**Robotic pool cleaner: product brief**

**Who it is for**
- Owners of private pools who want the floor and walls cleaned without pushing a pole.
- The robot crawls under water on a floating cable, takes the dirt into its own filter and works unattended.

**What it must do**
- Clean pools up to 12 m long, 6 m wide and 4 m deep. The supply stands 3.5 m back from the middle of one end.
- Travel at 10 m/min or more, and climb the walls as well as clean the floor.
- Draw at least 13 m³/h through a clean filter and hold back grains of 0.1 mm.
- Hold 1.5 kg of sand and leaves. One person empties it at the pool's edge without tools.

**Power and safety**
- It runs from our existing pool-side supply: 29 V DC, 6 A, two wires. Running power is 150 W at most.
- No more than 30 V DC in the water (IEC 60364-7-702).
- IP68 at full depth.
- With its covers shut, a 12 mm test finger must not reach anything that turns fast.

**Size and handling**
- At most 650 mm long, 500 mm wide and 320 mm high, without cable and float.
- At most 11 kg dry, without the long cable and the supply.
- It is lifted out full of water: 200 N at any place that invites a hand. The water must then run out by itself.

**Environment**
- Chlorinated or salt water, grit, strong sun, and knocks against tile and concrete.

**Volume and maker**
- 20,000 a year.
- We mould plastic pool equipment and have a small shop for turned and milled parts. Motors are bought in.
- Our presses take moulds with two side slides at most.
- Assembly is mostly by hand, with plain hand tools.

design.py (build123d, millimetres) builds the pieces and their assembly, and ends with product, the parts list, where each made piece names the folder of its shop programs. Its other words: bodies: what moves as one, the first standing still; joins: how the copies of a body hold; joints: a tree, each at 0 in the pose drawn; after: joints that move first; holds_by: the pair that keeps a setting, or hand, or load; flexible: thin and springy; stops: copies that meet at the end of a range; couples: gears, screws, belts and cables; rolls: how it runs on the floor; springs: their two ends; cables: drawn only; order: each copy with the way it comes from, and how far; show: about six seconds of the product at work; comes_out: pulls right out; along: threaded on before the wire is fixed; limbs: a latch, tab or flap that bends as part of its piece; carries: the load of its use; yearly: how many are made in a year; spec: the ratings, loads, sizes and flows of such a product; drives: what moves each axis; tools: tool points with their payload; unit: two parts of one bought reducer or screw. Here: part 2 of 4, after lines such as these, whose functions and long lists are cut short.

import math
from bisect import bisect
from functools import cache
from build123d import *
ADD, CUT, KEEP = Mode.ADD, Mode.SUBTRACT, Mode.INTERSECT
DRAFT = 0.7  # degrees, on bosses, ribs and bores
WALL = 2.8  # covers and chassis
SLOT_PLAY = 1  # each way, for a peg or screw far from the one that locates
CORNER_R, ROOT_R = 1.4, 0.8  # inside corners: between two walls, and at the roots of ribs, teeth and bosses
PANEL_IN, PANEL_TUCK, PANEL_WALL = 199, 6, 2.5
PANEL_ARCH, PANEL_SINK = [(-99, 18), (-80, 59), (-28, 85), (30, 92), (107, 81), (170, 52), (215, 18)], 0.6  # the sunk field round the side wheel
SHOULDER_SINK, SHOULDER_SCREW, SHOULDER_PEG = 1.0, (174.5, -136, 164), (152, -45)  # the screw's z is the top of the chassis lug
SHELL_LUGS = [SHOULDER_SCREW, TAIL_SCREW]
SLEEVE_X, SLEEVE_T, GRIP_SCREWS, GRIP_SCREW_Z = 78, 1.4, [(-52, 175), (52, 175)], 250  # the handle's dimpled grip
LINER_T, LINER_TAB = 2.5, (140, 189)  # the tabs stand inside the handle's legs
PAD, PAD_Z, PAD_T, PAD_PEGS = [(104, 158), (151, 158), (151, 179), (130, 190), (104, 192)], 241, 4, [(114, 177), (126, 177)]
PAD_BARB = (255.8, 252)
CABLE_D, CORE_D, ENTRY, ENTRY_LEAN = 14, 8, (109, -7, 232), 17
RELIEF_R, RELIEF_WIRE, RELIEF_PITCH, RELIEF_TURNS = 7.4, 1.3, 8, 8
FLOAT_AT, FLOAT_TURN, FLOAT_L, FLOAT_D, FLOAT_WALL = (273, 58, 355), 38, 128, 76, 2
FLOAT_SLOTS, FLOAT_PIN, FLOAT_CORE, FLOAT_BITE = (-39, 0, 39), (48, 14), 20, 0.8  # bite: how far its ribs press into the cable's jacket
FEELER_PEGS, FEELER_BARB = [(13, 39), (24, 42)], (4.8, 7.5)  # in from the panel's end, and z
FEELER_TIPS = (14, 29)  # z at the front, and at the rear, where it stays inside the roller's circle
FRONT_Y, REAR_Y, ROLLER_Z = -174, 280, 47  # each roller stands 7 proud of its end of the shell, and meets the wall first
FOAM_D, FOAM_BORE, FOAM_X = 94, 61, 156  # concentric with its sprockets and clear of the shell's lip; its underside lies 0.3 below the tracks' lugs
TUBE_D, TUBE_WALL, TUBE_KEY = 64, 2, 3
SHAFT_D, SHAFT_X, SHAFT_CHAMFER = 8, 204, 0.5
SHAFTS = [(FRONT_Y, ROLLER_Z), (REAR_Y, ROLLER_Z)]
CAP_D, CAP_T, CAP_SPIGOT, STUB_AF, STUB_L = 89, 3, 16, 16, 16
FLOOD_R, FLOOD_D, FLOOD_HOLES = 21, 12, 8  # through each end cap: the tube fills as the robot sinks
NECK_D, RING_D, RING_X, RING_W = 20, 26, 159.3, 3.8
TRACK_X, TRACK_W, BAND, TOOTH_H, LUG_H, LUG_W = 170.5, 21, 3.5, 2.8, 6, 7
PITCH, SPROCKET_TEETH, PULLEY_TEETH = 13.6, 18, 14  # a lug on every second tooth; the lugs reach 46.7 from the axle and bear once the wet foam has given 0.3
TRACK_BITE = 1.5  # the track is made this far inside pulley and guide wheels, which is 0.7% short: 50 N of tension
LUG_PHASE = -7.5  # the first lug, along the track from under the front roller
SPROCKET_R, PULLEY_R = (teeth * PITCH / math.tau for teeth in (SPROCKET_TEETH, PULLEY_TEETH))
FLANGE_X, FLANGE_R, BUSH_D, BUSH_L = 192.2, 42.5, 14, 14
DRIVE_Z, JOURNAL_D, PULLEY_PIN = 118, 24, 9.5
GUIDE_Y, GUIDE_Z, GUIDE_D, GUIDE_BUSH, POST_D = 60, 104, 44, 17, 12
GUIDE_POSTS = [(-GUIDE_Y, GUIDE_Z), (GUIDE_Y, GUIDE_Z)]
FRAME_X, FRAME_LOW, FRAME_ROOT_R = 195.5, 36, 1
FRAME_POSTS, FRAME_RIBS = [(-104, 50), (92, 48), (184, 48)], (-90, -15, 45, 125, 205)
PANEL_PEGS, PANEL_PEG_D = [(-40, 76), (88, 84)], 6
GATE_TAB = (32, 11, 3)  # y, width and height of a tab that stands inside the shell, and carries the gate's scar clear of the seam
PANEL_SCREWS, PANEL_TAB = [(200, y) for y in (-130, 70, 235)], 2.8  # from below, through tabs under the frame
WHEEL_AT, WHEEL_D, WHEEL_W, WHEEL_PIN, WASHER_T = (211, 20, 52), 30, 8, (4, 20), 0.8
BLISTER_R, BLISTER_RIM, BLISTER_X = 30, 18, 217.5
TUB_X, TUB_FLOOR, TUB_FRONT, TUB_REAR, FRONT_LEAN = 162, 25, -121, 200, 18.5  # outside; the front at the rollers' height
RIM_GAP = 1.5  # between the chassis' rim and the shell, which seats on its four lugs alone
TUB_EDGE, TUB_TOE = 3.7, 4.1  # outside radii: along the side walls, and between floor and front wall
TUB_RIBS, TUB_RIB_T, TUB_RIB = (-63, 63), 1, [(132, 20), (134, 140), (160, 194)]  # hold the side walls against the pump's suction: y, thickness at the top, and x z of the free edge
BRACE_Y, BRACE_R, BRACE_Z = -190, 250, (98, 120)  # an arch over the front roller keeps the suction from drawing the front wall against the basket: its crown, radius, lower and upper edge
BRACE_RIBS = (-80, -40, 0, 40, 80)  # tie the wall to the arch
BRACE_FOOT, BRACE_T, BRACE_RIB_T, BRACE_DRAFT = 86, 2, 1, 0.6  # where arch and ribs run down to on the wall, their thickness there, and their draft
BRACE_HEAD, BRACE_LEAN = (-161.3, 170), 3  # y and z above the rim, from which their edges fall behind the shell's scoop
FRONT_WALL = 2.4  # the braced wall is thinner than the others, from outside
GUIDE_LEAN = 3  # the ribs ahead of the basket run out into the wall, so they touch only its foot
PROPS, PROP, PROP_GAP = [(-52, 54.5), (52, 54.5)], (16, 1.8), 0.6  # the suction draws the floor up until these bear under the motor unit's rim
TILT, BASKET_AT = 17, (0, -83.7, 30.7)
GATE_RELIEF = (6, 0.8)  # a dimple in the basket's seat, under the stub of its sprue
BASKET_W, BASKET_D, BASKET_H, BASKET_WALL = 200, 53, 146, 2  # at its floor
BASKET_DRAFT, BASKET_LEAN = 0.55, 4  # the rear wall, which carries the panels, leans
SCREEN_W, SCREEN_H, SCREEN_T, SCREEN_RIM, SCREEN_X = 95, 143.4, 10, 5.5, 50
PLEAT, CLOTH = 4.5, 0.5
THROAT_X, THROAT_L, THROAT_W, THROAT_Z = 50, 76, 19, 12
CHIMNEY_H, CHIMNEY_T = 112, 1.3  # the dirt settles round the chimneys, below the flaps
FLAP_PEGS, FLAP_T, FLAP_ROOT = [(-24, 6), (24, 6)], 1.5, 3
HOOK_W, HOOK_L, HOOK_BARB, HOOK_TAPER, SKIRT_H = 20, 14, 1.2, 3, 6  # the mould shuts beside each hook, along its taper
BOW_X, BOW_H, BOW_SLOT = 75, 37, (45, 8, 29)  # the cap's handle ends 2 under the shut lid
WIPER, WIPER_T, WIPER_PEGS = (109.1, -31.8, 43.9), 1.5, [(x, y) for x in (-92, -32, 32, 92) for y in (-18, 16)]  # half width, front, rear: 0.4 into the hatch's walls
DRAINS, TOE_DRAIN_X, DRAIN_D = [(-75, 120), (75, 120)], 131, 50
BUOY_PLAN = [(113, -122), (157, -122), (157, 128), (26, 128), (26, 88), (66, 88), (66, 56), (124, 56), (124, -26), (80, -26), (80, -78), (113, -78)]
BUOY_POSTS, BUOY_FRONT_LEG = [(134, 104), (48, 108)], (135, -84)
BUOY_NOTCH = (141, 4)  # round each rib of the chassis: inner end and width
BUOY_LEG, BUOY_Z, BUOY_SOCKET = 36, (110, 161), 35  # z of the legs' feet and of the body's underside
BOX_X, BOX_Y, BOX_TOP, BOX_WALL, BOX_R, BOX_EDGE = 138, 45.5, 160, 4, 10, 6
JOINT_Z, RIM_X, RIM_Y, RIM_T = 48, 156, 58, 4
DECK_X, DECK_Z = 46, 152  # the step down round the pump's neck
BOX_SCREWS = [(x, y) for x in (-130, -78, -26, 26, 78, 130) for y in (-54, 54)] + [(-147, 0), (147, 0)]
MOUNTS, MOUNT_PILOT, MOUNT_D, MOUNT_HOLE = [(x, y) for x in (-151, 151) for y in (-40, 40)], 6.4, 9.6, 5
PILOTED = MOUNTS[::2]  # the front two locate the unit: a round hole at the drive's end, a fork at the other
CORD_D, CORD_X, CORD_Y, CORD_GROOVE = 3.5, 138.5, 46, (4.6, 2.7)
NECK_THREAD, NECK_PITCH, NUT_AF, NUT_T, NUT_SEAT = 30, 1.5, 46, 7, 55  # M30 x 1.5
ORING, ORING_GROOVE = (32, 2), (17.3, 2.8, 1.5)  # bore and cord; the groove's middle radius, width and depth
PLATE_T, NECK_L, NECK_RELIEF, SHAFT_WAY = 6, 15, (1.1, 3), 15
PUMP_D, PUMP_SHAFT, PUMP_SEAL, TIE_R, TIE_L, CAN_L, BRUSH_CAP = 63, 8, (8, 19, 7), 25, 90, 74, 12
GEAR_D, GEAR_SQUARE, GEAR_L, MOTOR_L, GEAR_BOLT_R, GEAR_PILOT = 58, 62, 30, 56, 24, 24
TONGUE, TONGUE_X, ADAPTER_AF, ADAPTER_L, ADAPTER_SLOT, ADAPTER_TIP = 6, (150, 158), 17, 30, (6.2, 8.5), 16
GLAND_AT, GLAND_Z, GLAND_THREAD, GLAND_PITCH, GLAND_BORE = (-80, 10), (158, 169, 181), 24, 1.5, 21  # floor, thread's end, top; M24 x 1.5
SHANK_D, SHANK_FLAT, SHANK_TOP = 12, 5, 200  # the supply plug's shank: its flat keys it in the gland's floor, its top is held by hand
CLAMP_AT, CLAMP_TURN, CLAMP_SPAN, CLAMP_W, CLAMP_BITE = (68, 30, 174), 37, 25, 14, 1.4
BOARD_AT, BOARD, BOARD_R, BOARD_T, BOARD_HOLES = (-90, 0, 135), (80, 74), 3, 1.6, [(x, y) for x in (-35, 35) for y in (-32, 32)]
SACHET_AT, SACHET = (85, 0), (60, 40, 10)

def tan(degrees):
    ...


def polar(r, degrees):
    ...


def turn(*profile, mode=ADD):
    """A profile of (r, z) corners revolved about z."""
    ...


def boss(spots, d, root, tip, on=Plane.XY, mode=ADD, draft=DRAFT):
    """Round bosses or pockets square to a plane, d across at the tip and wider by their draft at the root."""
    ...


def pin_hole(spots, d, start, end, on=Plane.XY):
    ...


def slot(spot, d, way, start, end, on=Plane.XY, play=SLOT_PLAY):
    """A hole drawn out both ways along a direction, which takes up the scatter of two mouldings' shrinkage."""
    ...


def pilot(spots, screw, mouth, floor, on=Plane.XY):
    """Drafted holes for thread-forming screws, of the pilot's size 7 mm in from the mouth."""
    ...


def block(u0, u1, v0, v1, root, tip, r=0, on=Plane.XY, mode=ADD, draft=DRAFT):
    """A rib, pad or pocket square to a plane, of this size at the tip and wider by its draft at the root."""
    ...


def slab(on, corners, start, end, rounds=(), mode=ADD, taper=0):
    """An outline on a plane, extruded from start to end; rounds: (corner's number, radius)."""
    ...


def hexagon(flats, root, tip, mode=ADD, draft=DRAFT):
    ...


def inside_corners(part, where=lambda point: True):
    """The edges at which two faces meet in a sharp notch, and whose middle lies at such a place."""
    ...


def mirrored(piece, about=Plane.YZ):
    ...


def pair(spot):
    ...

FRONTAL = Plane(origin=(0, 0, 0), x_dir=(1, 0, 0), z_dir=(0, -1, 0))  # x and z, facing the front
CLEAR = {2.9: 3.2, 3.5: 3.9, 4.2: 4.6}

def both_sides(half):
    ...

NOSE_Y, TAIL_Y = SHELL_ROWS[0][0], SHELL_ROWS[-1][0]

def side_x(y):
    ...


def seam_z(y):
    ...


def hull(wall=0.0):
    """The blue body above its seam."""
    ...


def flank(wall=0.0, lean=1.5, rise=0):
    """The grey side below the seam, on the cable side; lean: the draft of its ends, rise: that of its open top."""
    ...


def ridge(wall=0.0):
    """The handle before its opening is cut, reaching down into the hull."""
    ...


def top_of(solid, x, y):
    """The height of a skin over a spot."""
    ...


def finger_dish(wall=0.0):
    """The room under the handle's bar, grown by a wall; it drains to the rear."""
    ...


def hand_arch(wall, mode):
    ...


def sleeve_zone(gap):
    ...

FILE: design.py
@cache
def make_handle_grip():
    with BuildPart() as room:
        add(ridge(SLEEVE_T))
        boss(GRIP_SCREWS, 10.8, 265, GRIP_SCREW_Z, mode=CUT, draft=1)
    with BuildPart() as grip:
        add(ridge())
        add(sleeve_zone(0), mode=KEEP)
        add(room.part, mode=CUT)
        hand_arch(LINER_T, CUT)
        boss(GRIP_SCREWS, 7.6, 265, GRIP_SCREW_Z + 1.8, mode=CUT, draft=1)
        pin_hole(GRIP_SCREWS, CLEAR[3.5], 245, 265)
        dimples = [(20 * k + shift, y) for y, shift, count in ((157, -60, 7), (166, -50, 6), (175, -40, 5), (184, -50, 6), (193, -60, 7)) for k in range(count)]
        for x, y in dimples:
            boss([(x, y)], 1.6, 262, top_of(ridge(), x, y) - 0.35, mode=CUT, draft=3)
    return grip.part


@cache
def make_right_handle_pad():
    with BuildPart() as room:
        add(ridge(-0.1))
        boss(PAD_PEGS, 4.1, 270, PAD_BARB[0] - 0.5, mode=CUT, draft=0)
    with BuildPart() as pad:
        slab(Plane.XY, PAD, PAD_Z, PAD_Z + 26, [(k, 7) for k in range(len(PAD))], taper=8)
        add(ridge(-PAD_T), mode=KEEP)
        add(room.part, mode=CUT)
        boss(PAD_PEGS, 3.2, *PAD_BARB, draft=14)  # heads that snap under the handle's wall
    return pad.part


def make_left_handle_pad():
    return mirrored(make_right_handle_pad())


def blister(wall, mode):
    """The swelling over the side wheel's pin: a spherical cap on a short skirt."""
    r, rim = BLISTER_R - wall, BLISTER_RIM - wall
    top = BLISTER_X - wall
    edge = top - r + math.sqrt(r * r - rim * rim)
    with BuildPart() as cap:
        with BuildSketch(Plane.XY.offset(WHEEL_AT[2])):
            with BuildLine(Location((0, WHEEL_AT[1]))):
                RadiusArc((top, 0), (edge, rim), -r)
                Polyline((edge, rim), (edge - 3.5 - wall, rim + 0.4), (edge - 3.5 - wall, 0), (top, 0))
            make_face()
        revolve(axis=Axis((0, *WHEEL_AT[1:]), (1, 0, 0)))
    add(cap.part, mode=mode)


def panel_fixings(root, mode):
    """The bosses of a panel's two pegs, and the tabs that lie under the side frame."""
    boss(PANEL_PEGS, PANEL_PEG_D + 2, root, FRAME_X + WALL, Plane.YZ, mode)
    for x, y in PANEL_SCREWS:
        block(y - 6.4, y + 6.4, FRAME_LOW - 7, FRAME_LOW, root, x - 4, on=Plane.YZ, mode=mode, draft=1)


def panel_screw_ways(mode):
    """The pockets that hide the screws' heads under the tabs, and their holes."""
    for x, y in PANEL_SCREWS:
        block(x - 6, x + 4, y - 4.3, y + 4.3, 0, FRAME_LOW - PANEL_TAB, mode=mode, draft=1)
    boss(PANEL_SCREWS, CLEAR[3.5], FRAME_LOW - PANEL_TAB - 1, FRAME_LOW + 1, mode=mode, draft=0)


def gate_tab():
    (y, width, height), (x, z) = GATE_TAB, (side_x(GATE_TAB[0]) - PANEL_WALL, seam_z(GATE_TAB[0]))
    with BuildPart() as tab:
        slab(FRONTAL, [(x + 0.5, z - 5), (x + 0.5, z - 0.6), (x - 1.2, z - 0.5), (x - 1.2, z + height), (x - 3.2, z + height), (x - 3.2, z - 1.6)], -y - width, -y + width)
        block(y - width / 2, y + width / 2, z - 10, z + 10, x + 1, x - 3.3, on=Plane.YZ, mode=KEEP, draft=1)
    return tab.part


@cache
def side_panel(wheel):
    with BuildPart() as field:
        with BuildSketch(Plane.YZ.offset(PANEL_IN + 7)):
            with BuildLine():
                Spline(*PANEL_ARCH)
                Line(PANEL_ARCH[-1], PANEL_ARCH[0])
            make_face()
        extrude(amount=15, dir=(1, 0, 0))
        add(flank(PANEL_SINK), mode=CUT)
    with BuildPart() as room:
        add(flank(PANEL_WALL))
        if wheel:
            blister(PANEL_WALL, ADD)
        panel_fixings(220, CUT)
    with BuildPart() as panel:
        add(flank())
        add(field.part, mode=CUT)
        if wheel:
            blister(0, ADD)
        add(room.part, mode=CUT)
        panel_fixings(PANEL_IN + 2, ADD)
        panel_screw_ways(CUT)
        boss(PANEL_PEGS, PANEL_PEG_D + 0.04, FRAME_X + WALL + 1, FRAME_X + 0.8, Plane.YZ, draft=0)
        boss(PANEL_PEGS, PANEL_PEG_D + 0.04 - 1.2 * tan(25), FRAME_X + 0.8, FRAME_X + 0.2, Plane.YZ, draft=25)
        add(gate_tab())
        for y, z in PANEL_PEGS:
            boss([(y, z)], 3.2, FRAME_X, side_x(y) - 3.6, Plane.YZ, CUT, 0.55)
        if wheel:
            half = WHEEL_W / 2 + WASHER_T + 0.3
            block(WHEEL_AT[1] - half, WHEEL_AT[1] + half, WHEEL_AT[2] - WHEEL_D / 2 - 1.5, WHEEL_AT[2] + WHEEL_D / 2 + 1.5, 200, 225, 3, Plane.YZ, CUT, 0)
        else:
            pin_hole([(y, z) for back, z in FEELER_PEGS for y in (NOSE_Y + back, TAIL_Y - back)], 4, 205, 225, Plane.YZ)
    return panel.part


def make_right_side_panel():
    return side_panel(True)


def make_left_side_panel():
    return mirrored(side_panel(False))


def feeler(tip):
    """A rubber corner on an end of the left panel; the origin is on the floor under that corner."""
    with BuildPart() as corner:
        slab(Plane.YZ, [(-3, 48), (28, 51), (30, 36), (12, 27), (-3, tip)], -4, 0, [(1, 3), (2, 5)])
        slab(FRONTAL, [(-1, 47.5), (14, 47.5), (14, 31), (5, tip + 6), (-1, tip + 6)], 0.2, 3)
        boss(FEELER_PEGS, 4.2, -1, FEELER_BARB[0], Plane.YZ, draft=0)
        boss(FEELER_PEGS, 3.2, *FEELER_BARB, Plane.YZ, draft=22)  # heads that snap behind the panel
    return corner.part


def make_front_feeler():
    return feeler(FEELER_TIPS[0])


def make_rear_feeler():
    return mirrored(feeler(FEELER_TIPS[1]), Plane.XZ)


def make_relief_spring():
    with BuildPart() as spring:
        with BuildLine() as path:
            coil = Helix(RELIEF_PITCH, RELIEF_PITCH * RELIEF_TURNS, RELIEF_R)
        with BuildSketch(Plane(coil @ 0, z_dir=coil % 0)):
            Circle(RELIEF_WIRE / 2)
        sweep(path=path.line, is_frenet=True)
    return spring.part


def half_egg(wall, mode=ADD):
    with BuildSketch() as section:
        Ellipse(FLOAT_L / 2 + 1 - wall, FLOAT_D / 2 - wall)
        split(bisect_by=Plane.XZ, keep=Keep.BOTTOM)
    revolve(section.sketch, Axis.X, 180, mode=mode)


def float_slots(grow, mode):
    for at in FLOAT_SLOTS:
        r = FLOAT_D / 2 * math.sqrt(1 - (2 * at / FLOAT_L) ** 2)
        for side in (-1, 1):
            for near, far in ((0.5, 0.75), (0.93, 1.05)):
                block(at - 0.6 - grow, at + 0.6 + grow, side * (near * r - grow), side * (far * r + grow), 45, 3 - grow, mode=mode, draft=0.55)


def make_float_half():
    x, y = FLOAT_PIN
    with BuildPart() as room:
        half_egg(FLOAT_WALL)
        boss(pair((x, y)), 4, 30, -1, mode=CUT, draft=0.55)
        boss(pair((x, -y)), 6.6, 30, -1, mode=CUT, draft=0.55)
        for side in (-1, 1):  # ribs that bite the cable
            block(side * x - 0.8, side * x + 0.8, -y, y, 30, -1, mode=CUT)
    with BuildPart() as half:
        half_egg(0)
        add(room.part, mode=CUT)
        pin_hole([(0, 0)], CABLE_D - 2 * FLOAT_BITE, -FLOAT_L, FLOAT_L, Plane.YZ)
        boss(pair((x, y)), 3.42, 1, -7, draft=0.55)
        boss(pair((x, -y)), 3.18, -0.1, 17, mode=CUT, draft=0.55)
        float_slots(0, CUT)
    return half.part


def make_float_core():  # the two lift 1.5 N, enough to keep the cable clear of the robot
    with BuildPart() as core:
        half_egg(FLOAT_WALL + 0.1)
        block(-FLOAT_CORE, FLOAT_CORE, -50, 50, 0, 50, mode=KEEP, draft=2)
        pin_hole([(0, 0)], CABLE_D, -FLOAT_L, FLOAT_L, Plane.YZ)
    return core.part


# ======== Running gear. Round pieces are built about z, which points outward in the robot; their z is the robot's x ========

def track_path():
    """Arcs and straights of the track's middle line, anticlockwise from under the front roller: (length, centre, signed radius, heading, straight)."""
    guide = -(GUIDE_D / 2 + LUG_H + BAND / 2 - TRACK_BITE)
    wheels = [((FRONT_Y, ROLLER_Z), SPROCKET_R), ((REAR_Y, ROLLER_Z), SPROCKET_R), ((GUIDE_Y, GUIDE_Z), guide), ((0, DRIVE_Z), PULLEY_R - TRACK_BITE), ((-GUIDE_Y, GUIDE_Z), guide)]
    legs, heading = [], 0
    for k, (centre, r) in enumerate(wheels + wheels[:1]):
        ahead, r2 = wheels[(k + 1) % len(wheels)]
        way = Vector(ahead) - Vector(centre)
        leave = math.atan2(way.Y, way.X) - math.asin((r2 - r) / way.length)
        if k:
            legs.append((abs(r) * (math.copysign(1, r) * (leave - heading) % math.tau), centre, r, heading, False))
        heading = leave
        if k < len(wheels):
            legs.append((math.sqrt(way.length**2 - (r2 - r) ** 2), centre, r, heading, True))
    return legs


TRACK = track_path()
TRACK_L = sum(leg[0] for leg in TRACK)
LUGS = round(TRACK_L / (2 * PITCH))
STEP = TRACK_L / (2 * LUGS)  # the pitch as it is made


def on_track(s, out):
    """The point (y, z) at s along the track, out from its middle line."""
    s %= TRACK_L
    for length, (y, z), r, heading, straight in TRACK:
        if s <= length + 1e-9:
            run, heading = (s, heading) if straight else (0, heading + s / r)
            return y + (r + out) * math.sin(heading) + run * math.cos(heading), z - (r + out) * math.cos(heading) + run * math.sin(heading)
        s -= length


def mesh_angle(leg):
    """The turn about x that sets a wheel's first tooth in a gap of the track, in the middle of this arc."""
    middle = sum(part[0] for part in TRACK[:leg]) + TRACK[leg][0] / 2
    y, z = on_track(LUG_PHASE + round((middle - LUG_PHASE) / STEP) * STEP, 0)
    return math.degrees(math.atan2(z - TRACK[leg][1][1], y - TRACK[leg][1][0]))


@cache
def make_track():
    def outline(count, level, step, root, tip):
        """One side of the band: count ridges or gaps of these half widths, from level to level + step."""
        edges, pitch = [], TRACK_L / count
        for s in (LUG_PHASE + k * pitch for k in range(count)):
            spots = [(s - root, level), (s - tip, level + step), (s + tip, level + step), (s + root, level), (s + pitch - root, level)]
            for (s0, n0), (s1, n1) in zip(spots, spots[1:]):
                a, mid, b = (Vector(on_track(*spot)) for spot in ((s0, n0), ((s0 + s1) / 2, n0), (s1, n1)))
                edges.append(Edge.make_three_point_arc(a, mid, b) if n0 == n1 and (mid - (a + b) / 2).length > 0.01 else Edge.make_line(a, b))
        return Wire(edges)

    lugs, teeth = outline(LUGS, BAND / 2, LUG_H, LUG_W / 2, LUG_W / 2 - 0.6), outline(2 * LUGS, -BAND / 2 - TOOTH_H, TOOTH_H, 2.9, 1.9)
    with BuildPart() as track:
        extrude(Face(lugs, [teeth]), TRACK_W, dir=(0, 0, 1))
    return track.part


def toothed_rim(r, teeth, start, end):
    """A drafted rim with narrow teeth, for the track's middle line at radius r."""
    tip = r - BAND / 2
    root = tip - TOOTH_H - 0.2
    turn((root - 2.4, start), (root, start), (root - 0.22, end), (root - 2.15, end))
    with BuildPart() as tooth:
        slab(Plane.XY, [(root - 1, -2), (tip + 0.05, -1.35), (tip + 0.05, 1.35), (root - 1, 2)], start, end, taper=0.55)
    with PolarLocations(0, teeth):
        add(tooth.part)


@cache
def make_sprocket():
    web, stub, end = TRACK_X - 0.4, FOAM_X + CAP_T - STUB_L, FLANGE_X
    with BuildPart() as sprocket:
        turn((0, FOAM_X + CAP_T), (NECK_D / 2 - 0.1, FOAM_X + CAP_T), (NECK_D / 2, RING_X + RING_W + 0.3), (NECK_D / 2 + 1.5, RING_X + RING_W + 0.3), (NECK_D / 2 + 1.6, web - 2.5),
             (FLANGE_R - 0.2, web - 2.5), (FLANGE_R, RING_X + RING_W + 0.5), (FLANGE_R + 2, RING_X + RING_W + 0.5), (FLANGE_R + 2.2, web),
             (BUSH_D / 2 + 2.7, web), (BUSH_D / 2 + 2.4, end), (0, end))
        toothed_rim(SPROCKET_R, SPROCKET_TEETH, web - 1, end)
        fillet(inside_corners(sprocket.part, lambda p: p.Z > web - 0.1 and math.hypot(p.X, p.Y) > SPROCKET_R - BAND / 2 - TOOTH_H - 1), ROOT_R)
        fillet(inside_corners(sprocket.part, lambda p: p.Z > web - 2.6), CORNER_R)
        hexagon(STUB_AF, FOAM_X + CAP_T, stub)
        turn((0, stub - 1), (4.5, stub - 1), (4.5, stub), (4.75, RING_X), (BUSH_D / 2 - 0.3, RING_X + 2.5), (BUSH_D / 2, end - 0.5), (BUSH_D / 2 + 0.5, end), (0, end), mode=CUT)
    return sprocket.part


def make_roller_bearing():
    """Pushed into the sprocket; its flange keeps the track on."""
    x, r = FLANGE_X, SHAFT_D / 2 + 0.12
    with BuildPart() as bearing:
        turn((r, x - BUSH_L), (BUSH_D / 2 - 0.6, x - BUSH_L), (BUSH_D / 2 - 0.11, x - BUSH_L + 1), (BUSH_D / 2 + 0.025, x), (FLANGE_R, x), (FLANGE_R - 0.1, x + 2.8),
             (r + 0.7, x + 2.8), (r + 0.15, x + 2.2))
    return bearing.part


def make_neck_ring():
    with BuildPart() as ring:
        turn((NECK_D / 2 + 0.25, RING_X), (RING_D / 2, RING_X), (RING_D / 2, RING_X + RING_W), (NECK_D / 2 + 0.2, RING_X + RING_W))
    return ring.part


def make_end_cap():
    x, r = FOAM_X, TUBE_D / 2 - TUBE_WALL
    with BuildPart() as cap:
        turn((0, x - 13), (11.2, x - 13), (11.4, x), (r - 2.4, x), (r - 2.2, x - CAP_SPIGOT), (r - 0.7, x - CAP_SPIGOT), (r - 0.12, x - CAP_SPIGOT + 1), (r + 0.045, x),
             (CAP_D / 2, x), (CAP_D / 2 - 0.2, x + CAP_T), (0, x + CAP_T))
        pin_hole([polar(FLOOD_R, 360 * (k + 0.5) / FLOOD_HOLES) for k in range(FLOOD_HOLES)], FLOOD_D, x - 1, x + CAP_T + 1)
        hexagon(STUB_AF - 0.04, x + CAP_T, x + CAP_T - STUB_L, CUT)
        for way in (0, 90):  # slots for the tube's ribs
            for side in (-1, 1):
                block(side * (r - 4), side * (r + 1), -TUBE_KEY / 2 - 0.1, TUBE_KEY / 2 + 0.1, x - CAP_SPIGOT - 1, x, on=Plane.XY.rotated((0, 0, way)), mode=CUT)
    return cap.part


def tube_section():
    with BuildSketch() as section:
        Circle(TUBE_D / 2)
        Circle(TUBE_D / 2 - TUBE_WALL, mode=CUT)
        with PolarLocations(TUBE_D / 2 - TUBE_WALL - 0.75, 4):
            Rectangle(3.5, TUBE_KEY)
    return section.sketch


def make_roller_tube():
    with BuildPart() as tube:
        extrude(tube_section(), FOAM_X, both=True)
    return tube.part


def make_foam_sleeve():
    with BuildPart() as sleeve:
        Cylinder(FOAM_D / 2, 2 * FOAM_X)
        Hole(FOAM_BORE / 2)  # stretched 5% over the tube, which drives it by friction
    return sleeve.part


def make_roller_shaft():
    with BuildPart() as shaft:
        Cylinder(SHAFT_D / 2, 2 * SHAFT_X)
        chamfer(shaft.edges().filter_by(GeomType.CIRCLE), SHAFT_CHAMFER)
    return shaft.part


PULLEY_X = (TUB_X - 1.5, TONGUE_X[0] + ADAPTER_L, FRAME_X - 0.5)  # inner end, web, outer end


@cache
def make_pulley():
    inner, web, outer = PULLEY_X
    with BuildPart() as pulley:
        turn((0, inner), (JOURNAL_D / 2 - 0.6, inner), (JOURNAL_D / 2 - 0.1, inner + 0.6), (JOURNAL_D / 2, TRACK_X - 2.9), (PULLEY_R + 2, TRACK_X - 2.9), (PULLEY_R + 1.9, TRACK_X - 0.4),
             (JOURNAL_D / 2 + 0.3, TRACK_X - 0.4), (JOURNAL_D / 2, web + 2.5), (PULLEY_PIN / 2 + 2.6, web + 2.5), (PULLEY_PIN / 2 + 2.4, outer), (0, outer))
        toothed_rim(PULLEY_R, PULLEY_TEETH, TRACK_X - 1.4, FLANGE_X)
        fillet(inside_corners(pulley.part, lambda p: p.Z < TRACK_X - 2.8 or math.hypot(p.X, p.Y) > PULLEY_R - BAND / 2 - TOOTH_H - 1), ROOT_R)
        fillet(inside_corners(pulley.part), CORNER_R)
        hexagon(ADAPTER_AF, inner - 0.1, web + 0.2, CUT, 1.2)  # snug at its floor only: the adapter can rock, and follows a shaft that is 0.8 off centre
        boss([(0, 0)], PULLEY_PIN, outer + 0.1, web + 2.7, mode=CUT, draft=0.5)
    return pulley.part


GUIDE_X = (TRACK_X - 3, FLANGE_X + 2)
SLEEVE_ENDS = (GUIDE_X[0] - 2.3, FRAME_X - 0.2)


def make_guide_wheel():
    (a, b), r, bore = GUIDE_X, GUIDE_D / 2, GUIDE_BUSH / 2 + 0.15
    with BuildPart() as wheel:
        turn((bore + 0.6, a), (r - 0.6, a), (r + 0.1, a + 0.7), (r - 0.15, b), (r - 2.2, b), (r - 2.45, a + 2.5), (bore + 2.4, a + 2.5), (bore + 2.1, b), (bore - 0.25, b), (bore, a + 0.6))
    return wheel.part


def post_r(x):
    """The radius of a guide wheel's drafted post."""
    return POST_D / 2 + (FRAME_X + WALL - x) * tan(0.55)


def make_guide_bearing():
    (a, b), r = SLEEVE_ENDS, GUIDE_BUSH / 2
    with BuildPart() as sleeve:
        turn((post_r(a) + 0.5, a), (r + 4, a), (r + 3.9, a + 2), (r, a + 2), (r - 0.27, b - 0.5), (r - 0.7, b), (post_r(b) - 0.02, b), (post_r(a + 0.5) - 0.02, a + 0.5))
    return sleeve.part


def make_side_wheel():
    r, w, bore = WHEEL_D / 2, WHEEL_W / 2, WHEEL_PIN[0] / 2 + 0.12
    with BuildPart() as wheel:
        with BuildSketch(Plane.XZ):
            with Locations((r - w, 0)):
                Circle(w)
            Rectangle(2 * (r - 3), 3 * w, mode=CUT)
            Polygon((bore, -w), (bore + 2.2, -w), (bore + 2.4, -1.2), (r - 2.9, -1.2), (r - 2.9, 1.2), (bore + 2.4, 1.2), (bore + 2.2, w), (bore, w), align=None)
        revolve(axis=Axis.Z)
    return wheel.part


CHEEK_GAP = WHEEL_W / 2 + WASHER_T + 0.15


def cheek_cores(grow, mode):
    """The hollows of the two cheeks that carry the side wheel's pin."""
    x, y, z = WHEEL_AT
    for way in (-1, 1):
        block(y + way * (CHEEK_GAP + 2.2 - grow), y + way * (WHEEL_PIN[1] / 2 + grow), z - 1.8 - grow, z + 1.8 + grow, FRAME_X - 0.1, x - 4 + grow, on=Plane.YZ, mode=mode, draft=0.5)


@cache
def side_frame(wheel):
    """Carries the outer ends of shafts, guide posts and pulley, behind the side panel."""
    x, face, side, (wx, wy, wz) = FRAME_X, FRAME_X + WALL, Plane.YZ, WHEEL_AT

    def outline(less):
        return [(FRONT_Y - 14 + less, FRAME_LOW + less), (REAR_Y + 14 - less, FRAME_LOW + less), (REAR_Y + 14 - less, 58 - less), (GUIDE_Y + 14, GUIDE_Z + 14 - less),
                (0, DRIVE_Z + 16 - less), (-GUIDE_Y - 14, GUIDE_Z + 14 - less), (FRONT_Y - 14 + less, 58 - less)]

    with BuildPart() as pockets:
        slab(side, outline(2.2), x + 10.1, face, [(k, 6) for k in (0, 1, 2, 6)], taper=1)
        for y in FRAME_RIBS:  # from rim to rim
            block(y - 0.8, y + 0.8, FRAME_LOW, DRIVE_Z + 16, face - 1, x + 9, on=side, mode=CUT)
    with BuildPart() as frame:
        slab(side, outline(0), x, x + 10, [(k, 8) for k in (0, 1, 2, 6)], taper=1)
        add(pockets.part, mode=CUT)
        boss(SHAFTS, SHAFT_D + 5, face - 1, SHAFT_X + 2.5, side)
        for at, y in PANEL_SCREWS:
            block(y - 3.6, y + 3.6, FRAME_LOW + 1, FRAME_LOW + 14, face - 1, at + 4, on=side)
        if wheel:  # two cheeks carry the side wheel's pin
            for way in (-1, 1):
                block(wy + way * (CHEEK_GAP + 0.1), wy + way * (WHEEL_PIN[1] / 2 + 2), wz - 4, wz + 4, face - 1, wx + 0.8, on=side, draft=0.5)
        fillet(inside_corners(frame.part, lambda p: p.X < face + 4.5), FRAME_ROOT_R)
        boss(SHAFTS, SHAFT_D + 0.05, x - 0.1, SHAFT_X + 0.3, side, CUT, 0.55)
        pin_hole(GUIDE_POSTS, POST_D + 0.2, x - 1, face + 1, side)
        boss([(0, DRIVE_Z)], PULLEY_PIN - 0.25, x + 1, PULLEY_X[1] + 3.5, side, draft=0.5)
        boss([(0, DRIVE_Z)], 4.6, face + 0.1, PULLEY_X[1] + 5.5, side, CUT)
        pin_hole(FRAME_POSTS, CLEAR[4.2], x - 1, face + 1, side)
        pin_hole(PANEL_PEGS[:1], PANEL_PEG_D, x - 1, face + 1, side)  # the front peg locates the panel, the rear one only keeps it level
        slot(PANEL_PEGS[1], PANEL_PEG_D + 0.1, Vector(PANEL_PEGS[1]) - Vector(PANEL_PEGS[0]), x - 1, face + 1, side)
        pilot(PANEL_SCREWS, 3.5, FRAME_LOW - 0.1, FRAME_LOW + 12)
        if wheel:  # notches for the pin, and a window for the side wheel
            gap, r = CHEEK_GAP, WHEEL_PIN[0] / 2 + 0.05
            cheek_cores(0, CUT)
            block(wy - WHEEL_PIN[1] / 2 - 0.2, wy + WHEEL_PIN[1] / 2 + 0.2, wz - r, wz + r, wx + 2, wx - r + 0.05, on=side, mode=CUT, draft=0.5)
            block(wy - gap + 0.1, wy + gap - 0.1, wz - 16, wz + 13, x - 1, wx, on=side, mode=CUT, draft=0)
    return frame.part


def make_right_side_frame():
    return side_frame(True)


def make_left_side_frame():
    return mirrored(side_frame(False))


# ======== Chassis and filter ========

BASKET = Plane(BASKET_AT, x_dir=(1, 0, 0), z_dir=(0, -tan(TILT), 1))


def tub_x(z):
    return TUB_X + (z - TUB_FLOOR) * tan(DRAFT)


def tub_front(z, wall=0.0):
    return TUB_FRONT + max(wall, WALL - FRONT_WALL) * math.hypot(1, tan(FRONT_LEAN)) - (z - ROLLER_Z) * tan(FRONT_LEAN)


def tub_rear(z):
    return TUB_REAR + (z - TUB_FLOOR) * tan(1)


@cache
def tub(wall=0.0):
    """The chassis as a solid, or the room inside a wall; its top is still to be trimmed."""
    def seat(y):
        return BASKET_AT[2] + (y - BASKET_AT[1]) * tan(TILT) - (WALL - wall) * math.hypot(1, tan(TILT))

    toe, step, top = tub_front(seat(0), wall) / (1 + tan(TILT) * tan(FRONT_LEAN)), -RIM_Y + wall / 4, 250 + wall
    with BuildPart() as body:
        slab(Plane.YZ, [(tub_front(top, wall), top), (toe, seat(toe)), (step, seat(step)), (step + 12, TUB_FLOOR + wall), (TUB_REAR - wall, TUB_FLOOR + wall), (tub_rear(top) - wall, top)],
             -200, 200, [(1, TUB_TOE - wall), (2, CORNER_R + wall), (3, 8 - wall), (4, 14 - wall)])
        slab(FRONTAL, both_sides([(tub_x(260) - wall, 260), (tub_x(10) - wall, 10)]), -250, 250, mode=KEEP)
        fillet([edge for edge in body.edges() if edge.center().Z < top - 1 and abs(edge.center().X) > 1], TUB_EDGE - wall)
    return body.part


CLIP_X = RING_X + 0.4
CHASSIS_SPRUE = (0, BASKET_AT[1], THROAT_Z)
PORT_Y = -BASKET_D / 2 + BASKET_WALL + 0.3 + THROAT_W / 2  # in the basket's floor
INLETS = pair((THROAT_X, BASKET.from_local_coords((0, PORT_Y, 0)).Y))
# Two drains in the rear floor, and two beside the basket in the toe, which is lowest when the robot hangs from its handle
DRAIN_SEATS = [Plane((x, y, TUB_FLOOR)) for x, y in DRAINS] + [Plane(BASKET.from_local_coords((x, 0, -WALL)), x_dir=(1, 0, 0), z_dir=BASKET.z_dir) for x in (-TOE_DRAIN_X, TOE_DRAIN_X)]

@cache
def make_chassis():
    floor, side = TUB_FLOOR + WALL, Plane.YZ
    with BuildPart() as fittings:  # what stands out from the cable side
        for y, way, low, high in ((FRONT_Y, -1, TUB_FRONT + 10, TUB_FRONT - 7), (REAR_Y, 1, TUB_REAR - 10, TUB_REAR - 1)):  # C clips for the rollers' neck rings
            r = RING_D / 2
            slab(side, [(y + way * 9, ROLLER_Z - r - 2.5), (y - way * 6, ROLLER_Z - r - 5), (low, ROLLER_Z - 18), (high, ROLLER_Z + 32),
                        (y - way * 6, ROLLER_Z + r + 5), (y + way * 9, ROLLER_Z + r + 2.5)], CLIP_X - 1, CLIP_X + 3)
            pin_hole([(y, ROLLER_Z)], RING_D + 0.04, CLIP_X - 2, CLIP_X + 4, side)
            slab(side, [(y, ROLLER_Z - r + 0.5), (y + way * 5, ROLLER_Z - r + 0.5), (y + way * 10, ROLLER_Z - r - 1), (y + way * 10, ROLLER_Z + r + 1), (y + way * 5, ROLLER_Z + r - 0.5), (y, ROLLER_Z + r - 0.5)], CLIP_X - 2, CLIP_X + 4, mode=CUT)
        clip_draft(CUT)
        boss(GUIDE_POSTS, POST_D, TUB_X, FRAME_X + WALL, side, draft=0.55)
        boss(GUIDE_POSTS, POST_D + 3, TUB_X, SLEEVE_ENDS[0], side)
        boss([(0, DRIVE_Z)], JOURNAL_D + 6, TUB_X, TRACK_X - 3.3, side)
        boss(FRAME_POSTS, 9, TUB_X - 1, FRAME_X, side)
        pilot(FRAME_POSTS, 4.2, FRAME_X + 0.1, TUB_X + 1, side)
        for x, y, z in SHELL_LUGS:
            block(y - 4.2, y + 4.2, z - 16, z, TUB_X + 1, x + 4.3, on=side)
            block(TUB_X + 2.6, x - 4, y - 2, y + 2, z + 1, z - 13.5, mode=CUT)
    with BuildPart() as posts:
        boss(BUOY_POSTS, 14, 20, BUOY_Z[0] + BUOY_SOCKET)
        add(tub(WALL / 2), mode=KEEP)
    with BuildPart() as chassis:
        add([tub(), front_brace()])
        add(headroom(), mode=CUT)
        fillet(inside_corners(chassis.part, lambda p: abs(p.X) < BRACE_RIBS[-1] + WALL), ROOT_R)  # of the brace's ribs
        add([fittings.part, mirrored(fittings.part)])
        boss([CHASSIS_SPRUE], 4.2, 32, CHASSIS_SPRUE[2])
        for x, y in INLETS:
            block(x - THROAT_L / 2 - 2, x + THROAT_L / 2 + 2, y - THROAT_W / 2 - 2, y + THROAT_W / 2 + 2, 34, THROAT_Z, 5, draft=1)
        add(tub(WALL), mode=CUT)
        lug_reliefs(0, CUT)
        # inside: posts for the motor unit and the buoyancy block, guides for the basket
        boss(MOUNTS, MOUNT_D, floor - 1, JOINT_Z - RIM_T)
        boss(PILOTED, MOUNT_PILOT - 0.3, JOINT_Z - RIM_T - 1, JOINT_Z - 0.5, draft=3)
        add(posts.part)
        boss(BUOY_POSTS, 10, 20, BUOY_Z[0] + BUOY_SOCKET - 2.5, mode=CUT)
        add(basket_guides())
        for x, y in PROPS:
            block(x - PROP[0] / 2, x + PROP[0] / 2, y - PROP[1] / 2, y + PROP[1] / 2, floor - 1, JOINT_Z - RIM_T - PROP_GAP)
        roots = [edge for edge in inside_corners(chassis.part, lambda p: TUB_X < abs(p.X) < TUB_X + 1.5) if edge.is_closed]  # of the posts on both sides
        roots += inside_corners(chassis.part, lambda p: p.Z < floor + 0.5 and 5 < abs(p.X) < TUB_X - 4 and (p.Y > -RIM_Y or abs(p.X) < BASKET_W / 2 - 8))  # of those on the floor, and of the inlets
        roots += inside_corners(chassis.part, lambda p: BASKET_W / 2 < abs(p.X) < BASKET_W / 2 + 5)  # of the basket's side guides
        fillet(roots, ROOT_R)
        add([tub_ribs(), mirrored(tub_ribs())])
        fillet(inside_corners(chassis.part, lambda p: TUB_RIB[0][0] - 1 < abs(p.X) < tub_x(p.Z) - WALL / 2 and any(abs(p.Y - y) < 2.5 for y in TUB_RIBS)), ROOT_R)
        for x, y in INLETS:
            block(x - THROAT_L / 2, x + THROAT_L / 2, y - THROAT_W / 2, y + THROAT_W / 2, 40, 11, 3, mode=CUT, draft=0.6)
        for seat in DRAIN_SEATS:
            pin_hole([tuple(seat.from_local_coords((0, 0, WALL / 2)))], 5, 15, 40)
            pin_hole([tuple(seat.from_local_coords((*polar(14, 60 * k), WALL / 2))) for k in range(6)], 11.5, 15, 40)
        pilot(MOUNTS, 4.2, JOINT_Z, floor)
        boss([(0, 0)], GATE_RELIEF[0], 1, -GATE_RELIEF[1], BASKET, CUT, 45)
        for lug in SHELL_LUGS:
            pilot(pair(lug), 4.2, lug[2] + 0.1, lug[2] - 14.5)
        pin_hole([(0, DRIVE_Z)], JOURNAL_D + 0.3, -TRACK_X, TRACK_X, side)
        for way in (-1, 1):
            boss([(0, DRIVE_Z)], JOURNAL_D + 0.1, way * (TRACK_X - 3), way * (TRACK_X - 4.1), side, CUT, 45)  # clears the radius at the pulley's shoulder
            boss(GUIDE_POSTS, POST_D - 5.2, way * (FRAME_X + 4), way * (TUB_X + 1), side, CUT, 0.55)
    return chassis.part


def clip_draft(mode):
    """All that lies inboard of the C clips' drafted inner faces."""
    block(-CLIP_X + 0.3, CLIP_X - 0.3, -300, 300, 0, 90, mode=mode, draft=0.55)


@cache
def headroom(less=0.0):
    """What lies above the chassis' rim, which follows the shell's inside."""
    with BuildPart() as above:
        block(-170, 170, -200, TUB_REAR + 13, 140, 270, draft=0)
        add(hull(WALL + RIM_GAP + less), mode=CUT)
    return above.part


def lug_reliefs(grow, mode):
    """The room over the four lugs, which the shell's wells stand in."""
    for x, y, z in SHELL_LUGS:
        for side in (-1, 1):
            block(side * (x - 11.2 - grow), side * (x + 12), y - 12 - grow, y + 12 + grow, 260, z - grow, mode=mode, draft=0.7)


@cache
def basket_guides():
    """Ribs beside and ahead of the basket."""
    with BuildPart() as guides:
        for x in (BASKET_W / 2 + 2.6, -BASKET_W / 2 - 2.6):
            block(x - 0.7, x + 0.7, -150, -82, 15, 90)
        with BuildPart() as ahead:
            for x in (-BASKET_W / 2 + 4, 0, BASKET_W / 2 - 4):
                block(x - 0.6, x + 0.6, -150, -100, 15, 110, draft=0.55)
            block(-150, 150, -BASKET_D / 2 - 0.1, 60, 170, -WALL, on=BASKET, mode=CUT, draft=GUIDE_LEAN)
        add(tub(WALL / 2), mode=KEEP)
    return guides.part


@cache
def tub_ribs():
    """Upright ribs inside the wall on the cable side, ahead of and behind the motor unit."""
    (inner, foot), *_, (_, top) = TUB_RIB
    with BuildPart() as ribs:
        for y in TUB_RIBS:
            block(inner - 5, TUB_X + 8, y - TUB_RIB_T / 2, y + TUB_RIB_T / 2, foot, top, draft=0.5)
        slab(FRONTAL, [*TUB_RIB, (TUB_X + 5, top), (TUB_X + 5, foot)], -100, 100, mode=KEEP)
        add(tub(WALL / 2), mode=KEEP)
    return ribs.part


def brace_edge():
    """y and z along the brace's upper edge: down from the rim, and level to beyond the arch's crown."""
    (y, z), top = BRACE_HEAD, BRACE_Z[1]
    return [BRACE_HEAD, (y - (z - top) * tan(BRACE_LEAN), top), (BRACE_Y - WALL, top)]


@cache
def front_brace():
    """An upright arch from corner to corner outside the front wall, and the ribs between the two; its cells are open above and below."""
    low, top, centre = BRACE_Z[0], BRACE_HEAD[1], [(0, BRACE_Y + BRACE_R)]
    with BuildPart() as cells:
        boss(centre, 2 * (BRACE_R - BRACE_T - (top - BRACE_FOOT) * tan(BRACE_DRAFT)), BRACE_FOOT, top, draft=BRACE_DRAFT)
        for x in BRACE_RIBS:
            block(x - BRACE_RIB_T / 2, x + BRACE_RIB_T / 2, BRACE_Y, TUB_FRONT, top, BRACE_FOOT, mode=CUT, draft=BRACE_DRAFT)
    with BuildPart() as brace:
        boss(centre, 2 * BRACE_R, top, BRACE_FOOT, draft=BRACE_DRAFT)
        add(cells.part, mode=CUT)
        slab(Plane.YZ, [*brace_edge(), (BRACE_Y - WALL, low), (BRACE_HEAD[0], low), *[(tub_front(z, WALL / 2), z) for z in (BRACE_FOOT, top)]],
             -TUB_X, TUB_X, [(1, WALL)], KEEP)
    return brace.part


def make_drain_flap():
    """An umbrella valve: it shuts under suction and lets the water out when the robot is lifted."""
    with BuildPart() as flap:
        turn((0, -2.5), (6, -2.5), (DRAIN_D / 2, -1), (DRAIN_D / 2, 0), (2.5, 0), (2.5, WALL), (3.1, WALL), (3.1, WALL + 0.6), (1.5, WALL + 4), (0, WALL + 4))
    return flap.part


def make_buoyancy_block():
    """1.1 litres of closed-cell foam round the gear motor's end, shut in under the shell.

    With its rollers flooded and the cable's float pulling, the robot weighs 4 N in water, near the middle of its tracks, and sinks upright."""
    (foot, low), (x, y), half = BUOY_Z, SHOULDER_PEG, BUOY_LEG / 2
    with BuildPart() as buoy:
        slab(Plane.XY, BUOY_PLAN, low, 240, [(k, 6) for k in range(len(BUOY_PLAN))], taper=1)
        add(hull(WALL + RIM_GAP), mode=KEEP)
        add(finger_dish(WALL + RIM_GAP), mode=CUT)
        block(x - 6, x + 20, y - 6, y + 6, 240, 205, 3, mode=CUT, draft=1)  # clears the shoulder cover's peg
        for y in TUB_RIBS:
            block(BUOY_NOTCH[0], TUB_X, y - BUOY_NOTCH[1] / 2, y + BUOY_NOTCH[1] / 2, 240, low, 1.5, mode=CUT, draft=1)
        for x, y in [*BUOY_POSTS, BUOY_FRONT_LEG]:
            block(x - half, x + half, y - half, y + half, low, foot, 6, draft=1)
        boss(BUOY_POSTS, 13.6, foot - 0.1, foot + BUOY_SOCKET, mode=CUT)
    return buoy.part


def basket_plan(z, wall=0.0):
    """The basket at a height, inside a wall: its half width, its front and its rear."""
    return BASKET_W / 2 - wall + z * tan(BASKET_DRAFT), wall - BASKET_D / 2 - z * tan(BASKET_DRAFT), BASKET_D / 2 - wall + z * tan(BASKET_LEAN)


def basket_body(wall, top, mode):
    (half, front, rear), (top_half, top_front, top_rear) = basket_plan(wall, wall), basket_plan(top, wall)
    with BuildPart() as body:
        slab(Plane.YZ, [(front, wall), (rear, wall), (top_rear, top), (top_front, top)], -BASKET_W, BASKET_W)
        slab(FRONTAL, both_sides([(top_half, top), (half, wall)]), -BASKET_D, BASKET_D, mode=KEEP)
        fillet(body.edges().group_by(Axis.Z, tol_digits=2)[1], 2.6 - wall)
    add(body.part, mode=mode)


CHIMNEY_X, CHIMNEY_Y = (reach + CHIMNEY_H * tan(BASKET_DRAFT) + CHIMNEY_T for reach in (THROAT_L / 2, PORT_Y + THROAT_W / 2))  # its half length and rear face at the top
FLAP_Y = basket_plan(CHIMNEY_H, BASKET_WALL)[1]
HOOK_X = basket_plan(BASKET_H)[0] + HOOK_BARB + 0.4


@cache
def make_filter_basket():
    """Water rises through two chimneys on the front wall, drops its dirt behind them and leaves through the panels in the rear wall."""
    wall = BASKET_WALL
    ledge = basket_plan(8, wall)[2] - SCREEN_T - 0.3
    with BuildPart() as room:
        basket_body(wall, BASKET_H + 1, ADD)
        for x in (-THROAT_X, THROAT_X):
            block(x - CHIMNEY_X, x + CHIMNEY_X, -BASKET_D, CHIMNEY_Y, 0, CHIMNEY_H, 2, mode=CUT, draft=BASKET_DRAFT)
        block(-0.55, 0.55, -BASKET_D, BASKET_D, 0, BASKET_H - 0.3, mode=CUT, draft=BASKET_DRAFT)  # ties the long walls together
        block(-BASKET_W, BASKET_W, ledge - 1.4, ledge, 0, 8, mode=CUT)  # holds the panels' feet
    with BuildPart() as basket:
        basket_body(0, BASKET_H, ADD)
        block(-HOOK_X + 0.3, HOOK_X - 0.3, -HOOK_W / 2 - 2, HOOK_W / 2 + 2, BASKET_H, BASKET_H - HOOK_L + 0.1)  # the catches for the cap's hooks
        add(room.part, mode=CUT)
        for x in (-THROAT_X, THROAT_X):
            block(x - THROAT_L / 2, x + THROAT_L / 2, PORT_Y - THROAT_W / 2, PORT_Y + THROAT_W / 2, CHIMNEY_H + 0.1, -0.1, 1, mode=CUT, draft=BASKET_DRAFT)
            pin_hole([(x + along, CHIMNEY_H + up) for along, up in FLAP_PEGS], 3, -FLAP_Y - 1, BASKET_D, FRONTAL)
        with BuildSketch(FRONTAL.offset(-BASKET_D / 2 + wall)) as windows:
            with Locations(*[(x, z) for x in (-SCREEN_X, SCREEN_X) for z in (41, 105)]):
                RectangleRounded(SCREEN_W - 12, 60, 4)
        extrude(windows.sketch, -20, mode=CUT)
    return basket.part


def bow_slot(mode):
    half, low, high = BOW_SLOT
    block(-half, half, low, high, 70, -3, 8, FRONTAL, mode, 1)


def hook_taper():
    block(-120, 120, -HOOK_W / 2, HOOK_W / 2, 3, -HOOK_L - 4.5, mode=KEEP, draft=HOOK_TAPER)


@cache
def make_filter_cap():
    """Built on the basket's rim. Its skirts keep the long walls from bowing, and a hook snaps over each end from outside."""
    half, front, rear = basket_plan(BASKET_H)
    hook = [(2.1, 2), (0.15, 2), (0, -HOOK_L), (-HOOK_BARB, -HOOK_L), (-HOOK_BARB, -HOOK_L - 0.6), (0.8, -HOOK_L - 4.5), (1.7, -HOOK_L - 4.5)]
    with BuildPart() as hooks:
        for way in (-1, 1):
            slab(FRONTAL, [(way * (HOOK_X + out), z) for out, z in hook], -HOOK_W, HOOK_W)
        hook_taper()
    with BuildPart() as cap:
        block(-HOOK_X - 2.2, HOOK_X + 2.2, front - 1.7, rear + 1.7, 0, 2, 2)
        for near, far in ((front - 0.25, front - 1.5), (rear + 0.25, rear + 1.5)):
            block(-half, half, near, far, 1, -SKIRT_H)
        ledge = rear - BASKET_WALL - SCREEN_T - 0.7
        for way in (-1, 1):
            block(way * 3, way * (half - BASKET_WALL - 1), ledge - 1.4, ledge, 1, -8)  # holds the panels' heads
            block(way * (HOOK_X - HOOK_BARB - 1), way * (HOOK_X + 0.15), -HOOK_W / 2 - 1.5, HOOK_W / 2 + 1.5, -1, 3, mode=CUT, draft=0)
        add(hooks.part)
        block(-BOW_X, BOW_X, -1.4, 1.4, 1, BOW_H, 1.3)
        bow_slot(CUT)
        pin_hole(WIPER_PEGS, 3, -1, 3)
    return cap.part


def pegs(spots, on=Plane.XY):
    """Rubber pegs under a plane, whose heads snap behind a wall of the filter."""
    boss(spots, 3.2, 0.5, -BASKET_WALL - 0.1, on, draft=0)
    boss(spots, 2.4, -BASKET_WALL - 0.1, -4.4, on, draft=21)


def make_hatch_wiper():
    """Lies on the cap and closes the hatch, so the suction holds the basket on its seat."""
    half, front, rear = WIPER
    with BuildPart() as wiper:
        slab(Plane.XY, both_sides([(half, front), (half, rear)]), 0, WIPER_T, [(0, 3), (3, 3)])
        block(-BOW_X - 9, BOW_X + 9, -12, 10, -1, 3, 5, mode=CUT, draft=0)
        pegs(WIPER_PEGS)
    return wiper.part


@cache
def pleats(below=0.0):
    """The zigzag of the cloth; with below, all that lies under its middle."""
    x, y = (size / 2 - SCREEN_RIM + 2.5 for size in (SCREEN_W, SCREEN_H))
    span, middle = x - 3, SCREEN_T / 2  # a flat hem on each side
    count = round(4 * span / PLEAT)
    line = [(-x, middle), (-span, middle), *((span * ((2 * k + 1) / count - 1), (1.6, SCREEN_T - 1.6)[k % 2]) for k in range(count)), (span, middle), (x, middle)]
    corners = line + [(x, -below), (-x, -below)] if below else [(u, z + CLOTH) for u, z in line] + [(u, z - CLOTH) for u, z in line[::-1]]
    with BuildPart() as cloth:
        slab(FRONTAL, corners, -y, y)
    return cloth.part


def make_filter_cloth():
    return pleats()


def make_filter_frame():
    x, y = SCREEN_W / 2, SCREEN_H / 2
    with BuildPart() as frame:
        block(-x + 0.1, x - 0.1, -y + 0.1, y - 0.1, 0, SCREEN_T, 2)
        for root in (-0.1, SCREEN_T + 0.1):
            block(-x + SCREEN_RIM - 1, x - SCREEN_RIM + 1, -y + SCREEN_RIM - 1, y - SCREEN_RIM + 1, root, SCREEN_T / 2, mode=CUT)
        add(pleats(), mode=CUT)
    return frame.part


def make_inlet_flap():
    """Its upright is pegged to the basket's front wall, and its leaf lies on the chimney."""
    with BuildPart() as flap:
        block(-CHIMNEY_X, CHIMNEY_X, 0, CHIMNEY_Y - FLAP_Y, 0, FLAP_T, draft=0)
        block(-CHIMNEY_X, CHIMNEY_X, 0, FLAP_T, 0, FLAP_PEGS[0][1] + 4, draft=0)
        pegs([(along, -up) for along, up in FLAP_PEGS], Plane((0, 0, 0), x_dir=(1, 0, 0), z_dir=(0, 1, 0)))
    return flap.part


# ======== Motor unit ========

WALL_X, SEAT_PAD, SEAT_CUTTER = BOX_X - BOX_WALL, 21, 20  # the drive flange's seat inside the box, its half width, and the cutter that mills it


@cache
def box_body(wall=0.0):
    with BuildPart() as body:
        block(-BOX_X + wall, BOX_X - wall, -BOX_Y + wall, BOX_Y - wall, JOINT_Z - wall, BOX_TOP - wall, BOX_R - wall, draft=1)
        slab(FRONTAL, [(-DECK_X - wall * 0.4, DECK_Z - wall), (DECK_X + wall * 0.4, DECK_Z - wall), (DECK_X + wall * 0.4 + 15, DECK_Z - wall + 16), (-DECK_X - wall * 0.4 - 15, DECK_Z - wall + 16)], -60, 60,
             [(0, BOX_EDGE + wall), (1, BOX_EDGE + wall)], CUT)
        fillet(body.edges().filter_by(Axis.Y).filter_by(lambda edge: edge.center().Z > BOX_TOP - wall - 0.1 and abs(edge.center().X) < DECK_X + 15), 2 * BOX_EDGE - wall)
        fillet(body.edges().filter_by(Axis.Y).group_by(Axis.Z)[-1].sort_by(Axis.X)[0], BOX_EDGE - wall)  # runs on all round the roof
    return body.part


CLAMP = Plane(CLAMP_AT, x_dir=(*polar(1, CLAMP_TURN), 0), z_dir=(0, 0, 1))
CLAMP_SCREWS = [(-CLAMP_SPAN / 2, 0), (CLAMP_SPAN / 2, 0)]
BOARD_POSTS = [(BOARD_AT[0] + x, BOARD_AT[1] + y) for x, y in BOARD_HOLES]


@cache
def box_moulding():
    """The motor box before its gland is tapped."""
    rim, (floor, thread, top) = JOINT_Z + RIM_T, GLAND_Z
    with BuildPart() as room:
        add(box_body(BOX_WALL))
        block(WALL_X, BOX_X + 5, -SEAT_PAD, SEAT_PAD, BOX_TOP, DRIVE_Z - SEAT_PAD, mode=CUT, draft=0)  # the drive flange's seat, milled flat
        for way in (-1, 1):  # two ribs take the gearhead's torque
            block(WALL_X - PLATE_T - 4.2, WALL_X - PLATE_T - 2.2, way * (GEAR_SQUARE / 2 + 0.8), way * 50, BOX_TOP, DRIVE_Z - 25, mode=CUT, draft=0.55)
        boss(BOARD_POSTS, 5.8, BOX_TOP, BOARD_AT[2], mode=CUT)
        boss([GLAND_AT], GLAND_BORE + 7, BOX_TOP, floor - 3, mode=CUT)
    with BuildPart() as box:
        add(box_body())
        block(-RIM_X, RIM_X, -RIM_Y, RIM_Y, JOINT_Z, rim, 8)
        boss([GLAND_AT], GLAND_THREAD + 7, BOX_TOP - 1, top)
        fillet(inside_corners(box.part), BOX_EDGE - BOX_WALL)
        boss(BOX_SCREWS, 7, rim - 1, rim + 11)
        for way in (-1, 1):
            block(-130, 130, way * (RIM_Y - 2.2), way * (RIM_Y - 0.4), rim - 1, rim + 8)
            for x in range(-130, 131, 26):
                block(x - 1, x + 1, way * (BOX_Y - 1), way * (RIM_Y - 1), rim - 1, rim + 7.5)
        fillet(inside_corners(box.part, lambda p: abs(p.X) < 129.5 and abs(p.Y) < RIM_Y - 1.5 and p.Z < rim + 6), ROOT_R)
        boss(CLAMP_SCREWS, 7.4, BOX_TOP - 1 - CLAMP_AT[2], 4, CLAMP)
        block(-CLAMP_SPAN / 2, CLAMP_SPAN / 2, -1.8, 1.8, BOX_TOP - 1 - CLAMP_AT[2], -0.5, on=CLAMP)  # the cable's saddle
        pin_hole([(0, 0)], CABLE_D - 2 * CLAMP_BITE, -5, 5, Plane(CLAMP_AT, z_dir=CLAMP.y_dir))
        add(room.part, mode=CUT)
        fillet(inside_corners(box.part, lambda p: abs(p.X - WALL_X + PLATE_T + 3.2) < 2 and p.Z > DRIVE_Z - 26), ROOT_R)
        fillet(inside_corners(box.part, lambda p: abs(p.Z - BOX_TOP + BOX_WALL) < 0.1 and math.dist(tuple(p)[:2], GLAND_AT) < GLAND_BORE), ROOT_R)
        pilot(BOX_SCREWS, 3.5, rim + 11.1, JOINT_Z - 0.1)
        pin_hole(MOUNTS[2:], MOUNT_HOLE, JOINT_Z - 1, rim + 1)
        for spot in MOUNTS[:2]:
            slot(spot, MOUNT_HOLE, Vector(1, 0), JOINT_Z - 1, rim + 1)
        pilot(BOARD_POSTS, 2.9, BOARD_AT[2] - 0.1, BOX_TOP - BOX_WALL + 0.6)
        pilot(CLAMP_SCREWS, 3.5, 4.1, BOX_TOP - CLAMP_AT[2], CLAMP)
        pin_hole([(0, 0)], NECK_THREAD + 0.4, DECK_Z - 10, DECK_Z + 1)
        pin_hole([(0, DRIVE_Z)], NECK_THREAD + 0.4, WALL_X - 1, BOX_X + 5, Plane.YZ)
        pin_hole([(0, DRIVE_Z)], NUT_SEAT, BOX_X, BOX_X + 5, Plane.YZ)
        boss([GLAND_AT], GLAND_THREAD - GLAND_PITCH - 0.1, top + 0.1, thread - 3, mode=CUT, draft=0.55)
        boss([GLAND_AT], GLAND_BORE, thread, floor, mode=CUT)
        with BuildSketch(Plane((*GLAND_AT, floor + 1))):  # keyed for the plug's shank
            Circle(SHANK_D / 2 + 0.15)
            with Locations((0, -SHANK_FLAT - 0.15)):
                Rectangle(SHANK_D, 3, align=(Align.CENTER, Align.MAX), mode=CUT)
        extrude(amount=-6, mode=CUT)
    return box.part


def make_motor_box():
    with BuildPart() as box:
        add(box_moulding())
        slot((WALL_X - SEAT_CUTTER / 2, 0), SEAT_CUTTER, Vector(0, 1), DECK_Z, BOX_TOP - BOX_WALL, play=SEAT_PAD)  # the seat runs up to the roof
        pin_hole([GLAND_AT], GLAND_THREAD, GLAND_Z[1], GLAND_Z[2] + 1)  # this thread and the nut's are cut, not moulded
    return box.part


def cord_band(width, root, tip, mode):
    """A band that follows the groove of the box's seal, which hugs the groove's inner wall."""
    with BuildSketch(Plane.XY.offset(root)) as band:
        for more, step in ((CORD_GROOVE[0] - CORD_D + width, ADD), (CORD_GROOVE[0] - CORD_D - width, CUT)):
            RectangleRounded(2 * CORD_X + more, 2 * CORD_Y + more, BOX_R + 1 + more / 2, mode=step)
    extrude(band.sketch, tip - root, mode=mode)


@cache
def make_box_closure():
    low = JOINT_Z - RIM_T
    with BuildPart() as closure:
        block(-RIM_X, RIM_X, -RIM_Y, RIM_Y, JOINT_Z, low, 8)
        cord_band(CORD_GROOVE[0] + 2, low, low - 1.5, ADD)
        for x in range(-104, 105, 52):
            block(x - 1, x + 1, -CORD_Y + 4, CORD_Y - 4, low + 1, low - 7)
        block(-CORD_X + 8, CORD_X - 8, -1, 1, low + 1, low - 7)
        cord_band(CORD_GROOVE[0], JOINT_Z, JOINT_Z - CORD_GROOVE[1], CUT)
        x, y = SACHET_AT  # a fence keeps the sachet off the motors
        block(x - SACHET[0] / 2 - 2, x + SACHET[0] / 2 + 2, y - SACHET[1] / 2 - 2, y + SACHET[1] / 2 + 2, JOINT_Z - 1, JOINT_Z + 9, 4)
        block(x - SACHET[0] / 2, x + SACHET[0] / 2, y - SACHET[1] / 2, y + SACHET[1] / 2, JOINT_Z + 10, JOINT_Z, 2, mode=CUT)
        pin_hole(BOX_SCREWS, CLEAR[3.5], low - 2, JOINT_Z + 1)
        pin_hole(MOUNTS[1:], MOUNT_PILOT + 0.15, low - 2, JOINT_Z + 1)
        slot((-RIM_X, PILOTED[0][1]), MOUNT_PILOT + 0.15, Vector(1, 0), low - 2, JOINT_Z + 1, play=RIM_X + PILOTED[0][0] + SLOT_PLAY)
    return closure.part


def make_box_seal():
    with BuildPart() as seal:
        with BuildSketch(mode=Mode.PRIVATE) as plan:
            RectangleRounded(2 * CORD_X, 2 * CORD_Y, BOX_R + 1)
        with BuildSketch(Plane.YZ):
            with Locations((CORD_Y, 0)):
                Circle(CORD_D / 2)
        sweep(path=plan.sketch.wire())
    return seal.part


def make_sachet():
    with BuildPart() as sachet:
        Box(SACHET[0] + 0.16, SACHET[1] + 0.16, SACHET[2], align=(Align.CENTER, Align.CENTER, Align.MIN))  # squeezed into its fence
        chamfer(sachet.edges().filter_by(Axis.Z), 3)
        fillet(sachet.faces().sort_by(Axis.Z)[-1].edges(), 2.5)
    return sachet.part


def shaft_flange(plate, seal):
    """A brass plate under z = 0 with a threaded neck above, a seat for the lip seal and a groove for the O-ring."""
    r, bore, (middle, width, depth), (relief, run_out) = NECK_THREAD / 2, SHAFT_WAY, ORING_GROOVE, NECK_RELIEF
    turn((bore / 2, -PLATE_T), (plate / 2, -PLATE_T), (plate / 2, -0.5), (plate / 2 - 0.5, 0), (r - relief, 0), (r - relief, run_out), (r, run_out), (r, NECK_L - 1.2), (r - 1.2, NECK_L),
         (seal[1] / 2 + 0.3, NECK_L), (seal[1] / 2, NECK_L - 0.8), (seal[1] / 2, NECK_L - seal[2] - 0.5), (bore / 2, NECK_L - seal[2] - 0.5))
    turn((middle - width / 2, 0), (middle - width / 2, -depth), (middle + width / 2, -depth), (middle + width / 2, 0), mode=CUT)


TIES = [polar(TIE_R, a) for a in (90, 270)]
GEAR_BOLTS = [polar(GEAR_BOLT_R, 45 + 90 * k) for k in range(4)]
CAN_BORE, SPIGOT_L = PUMP_D - 5, 3
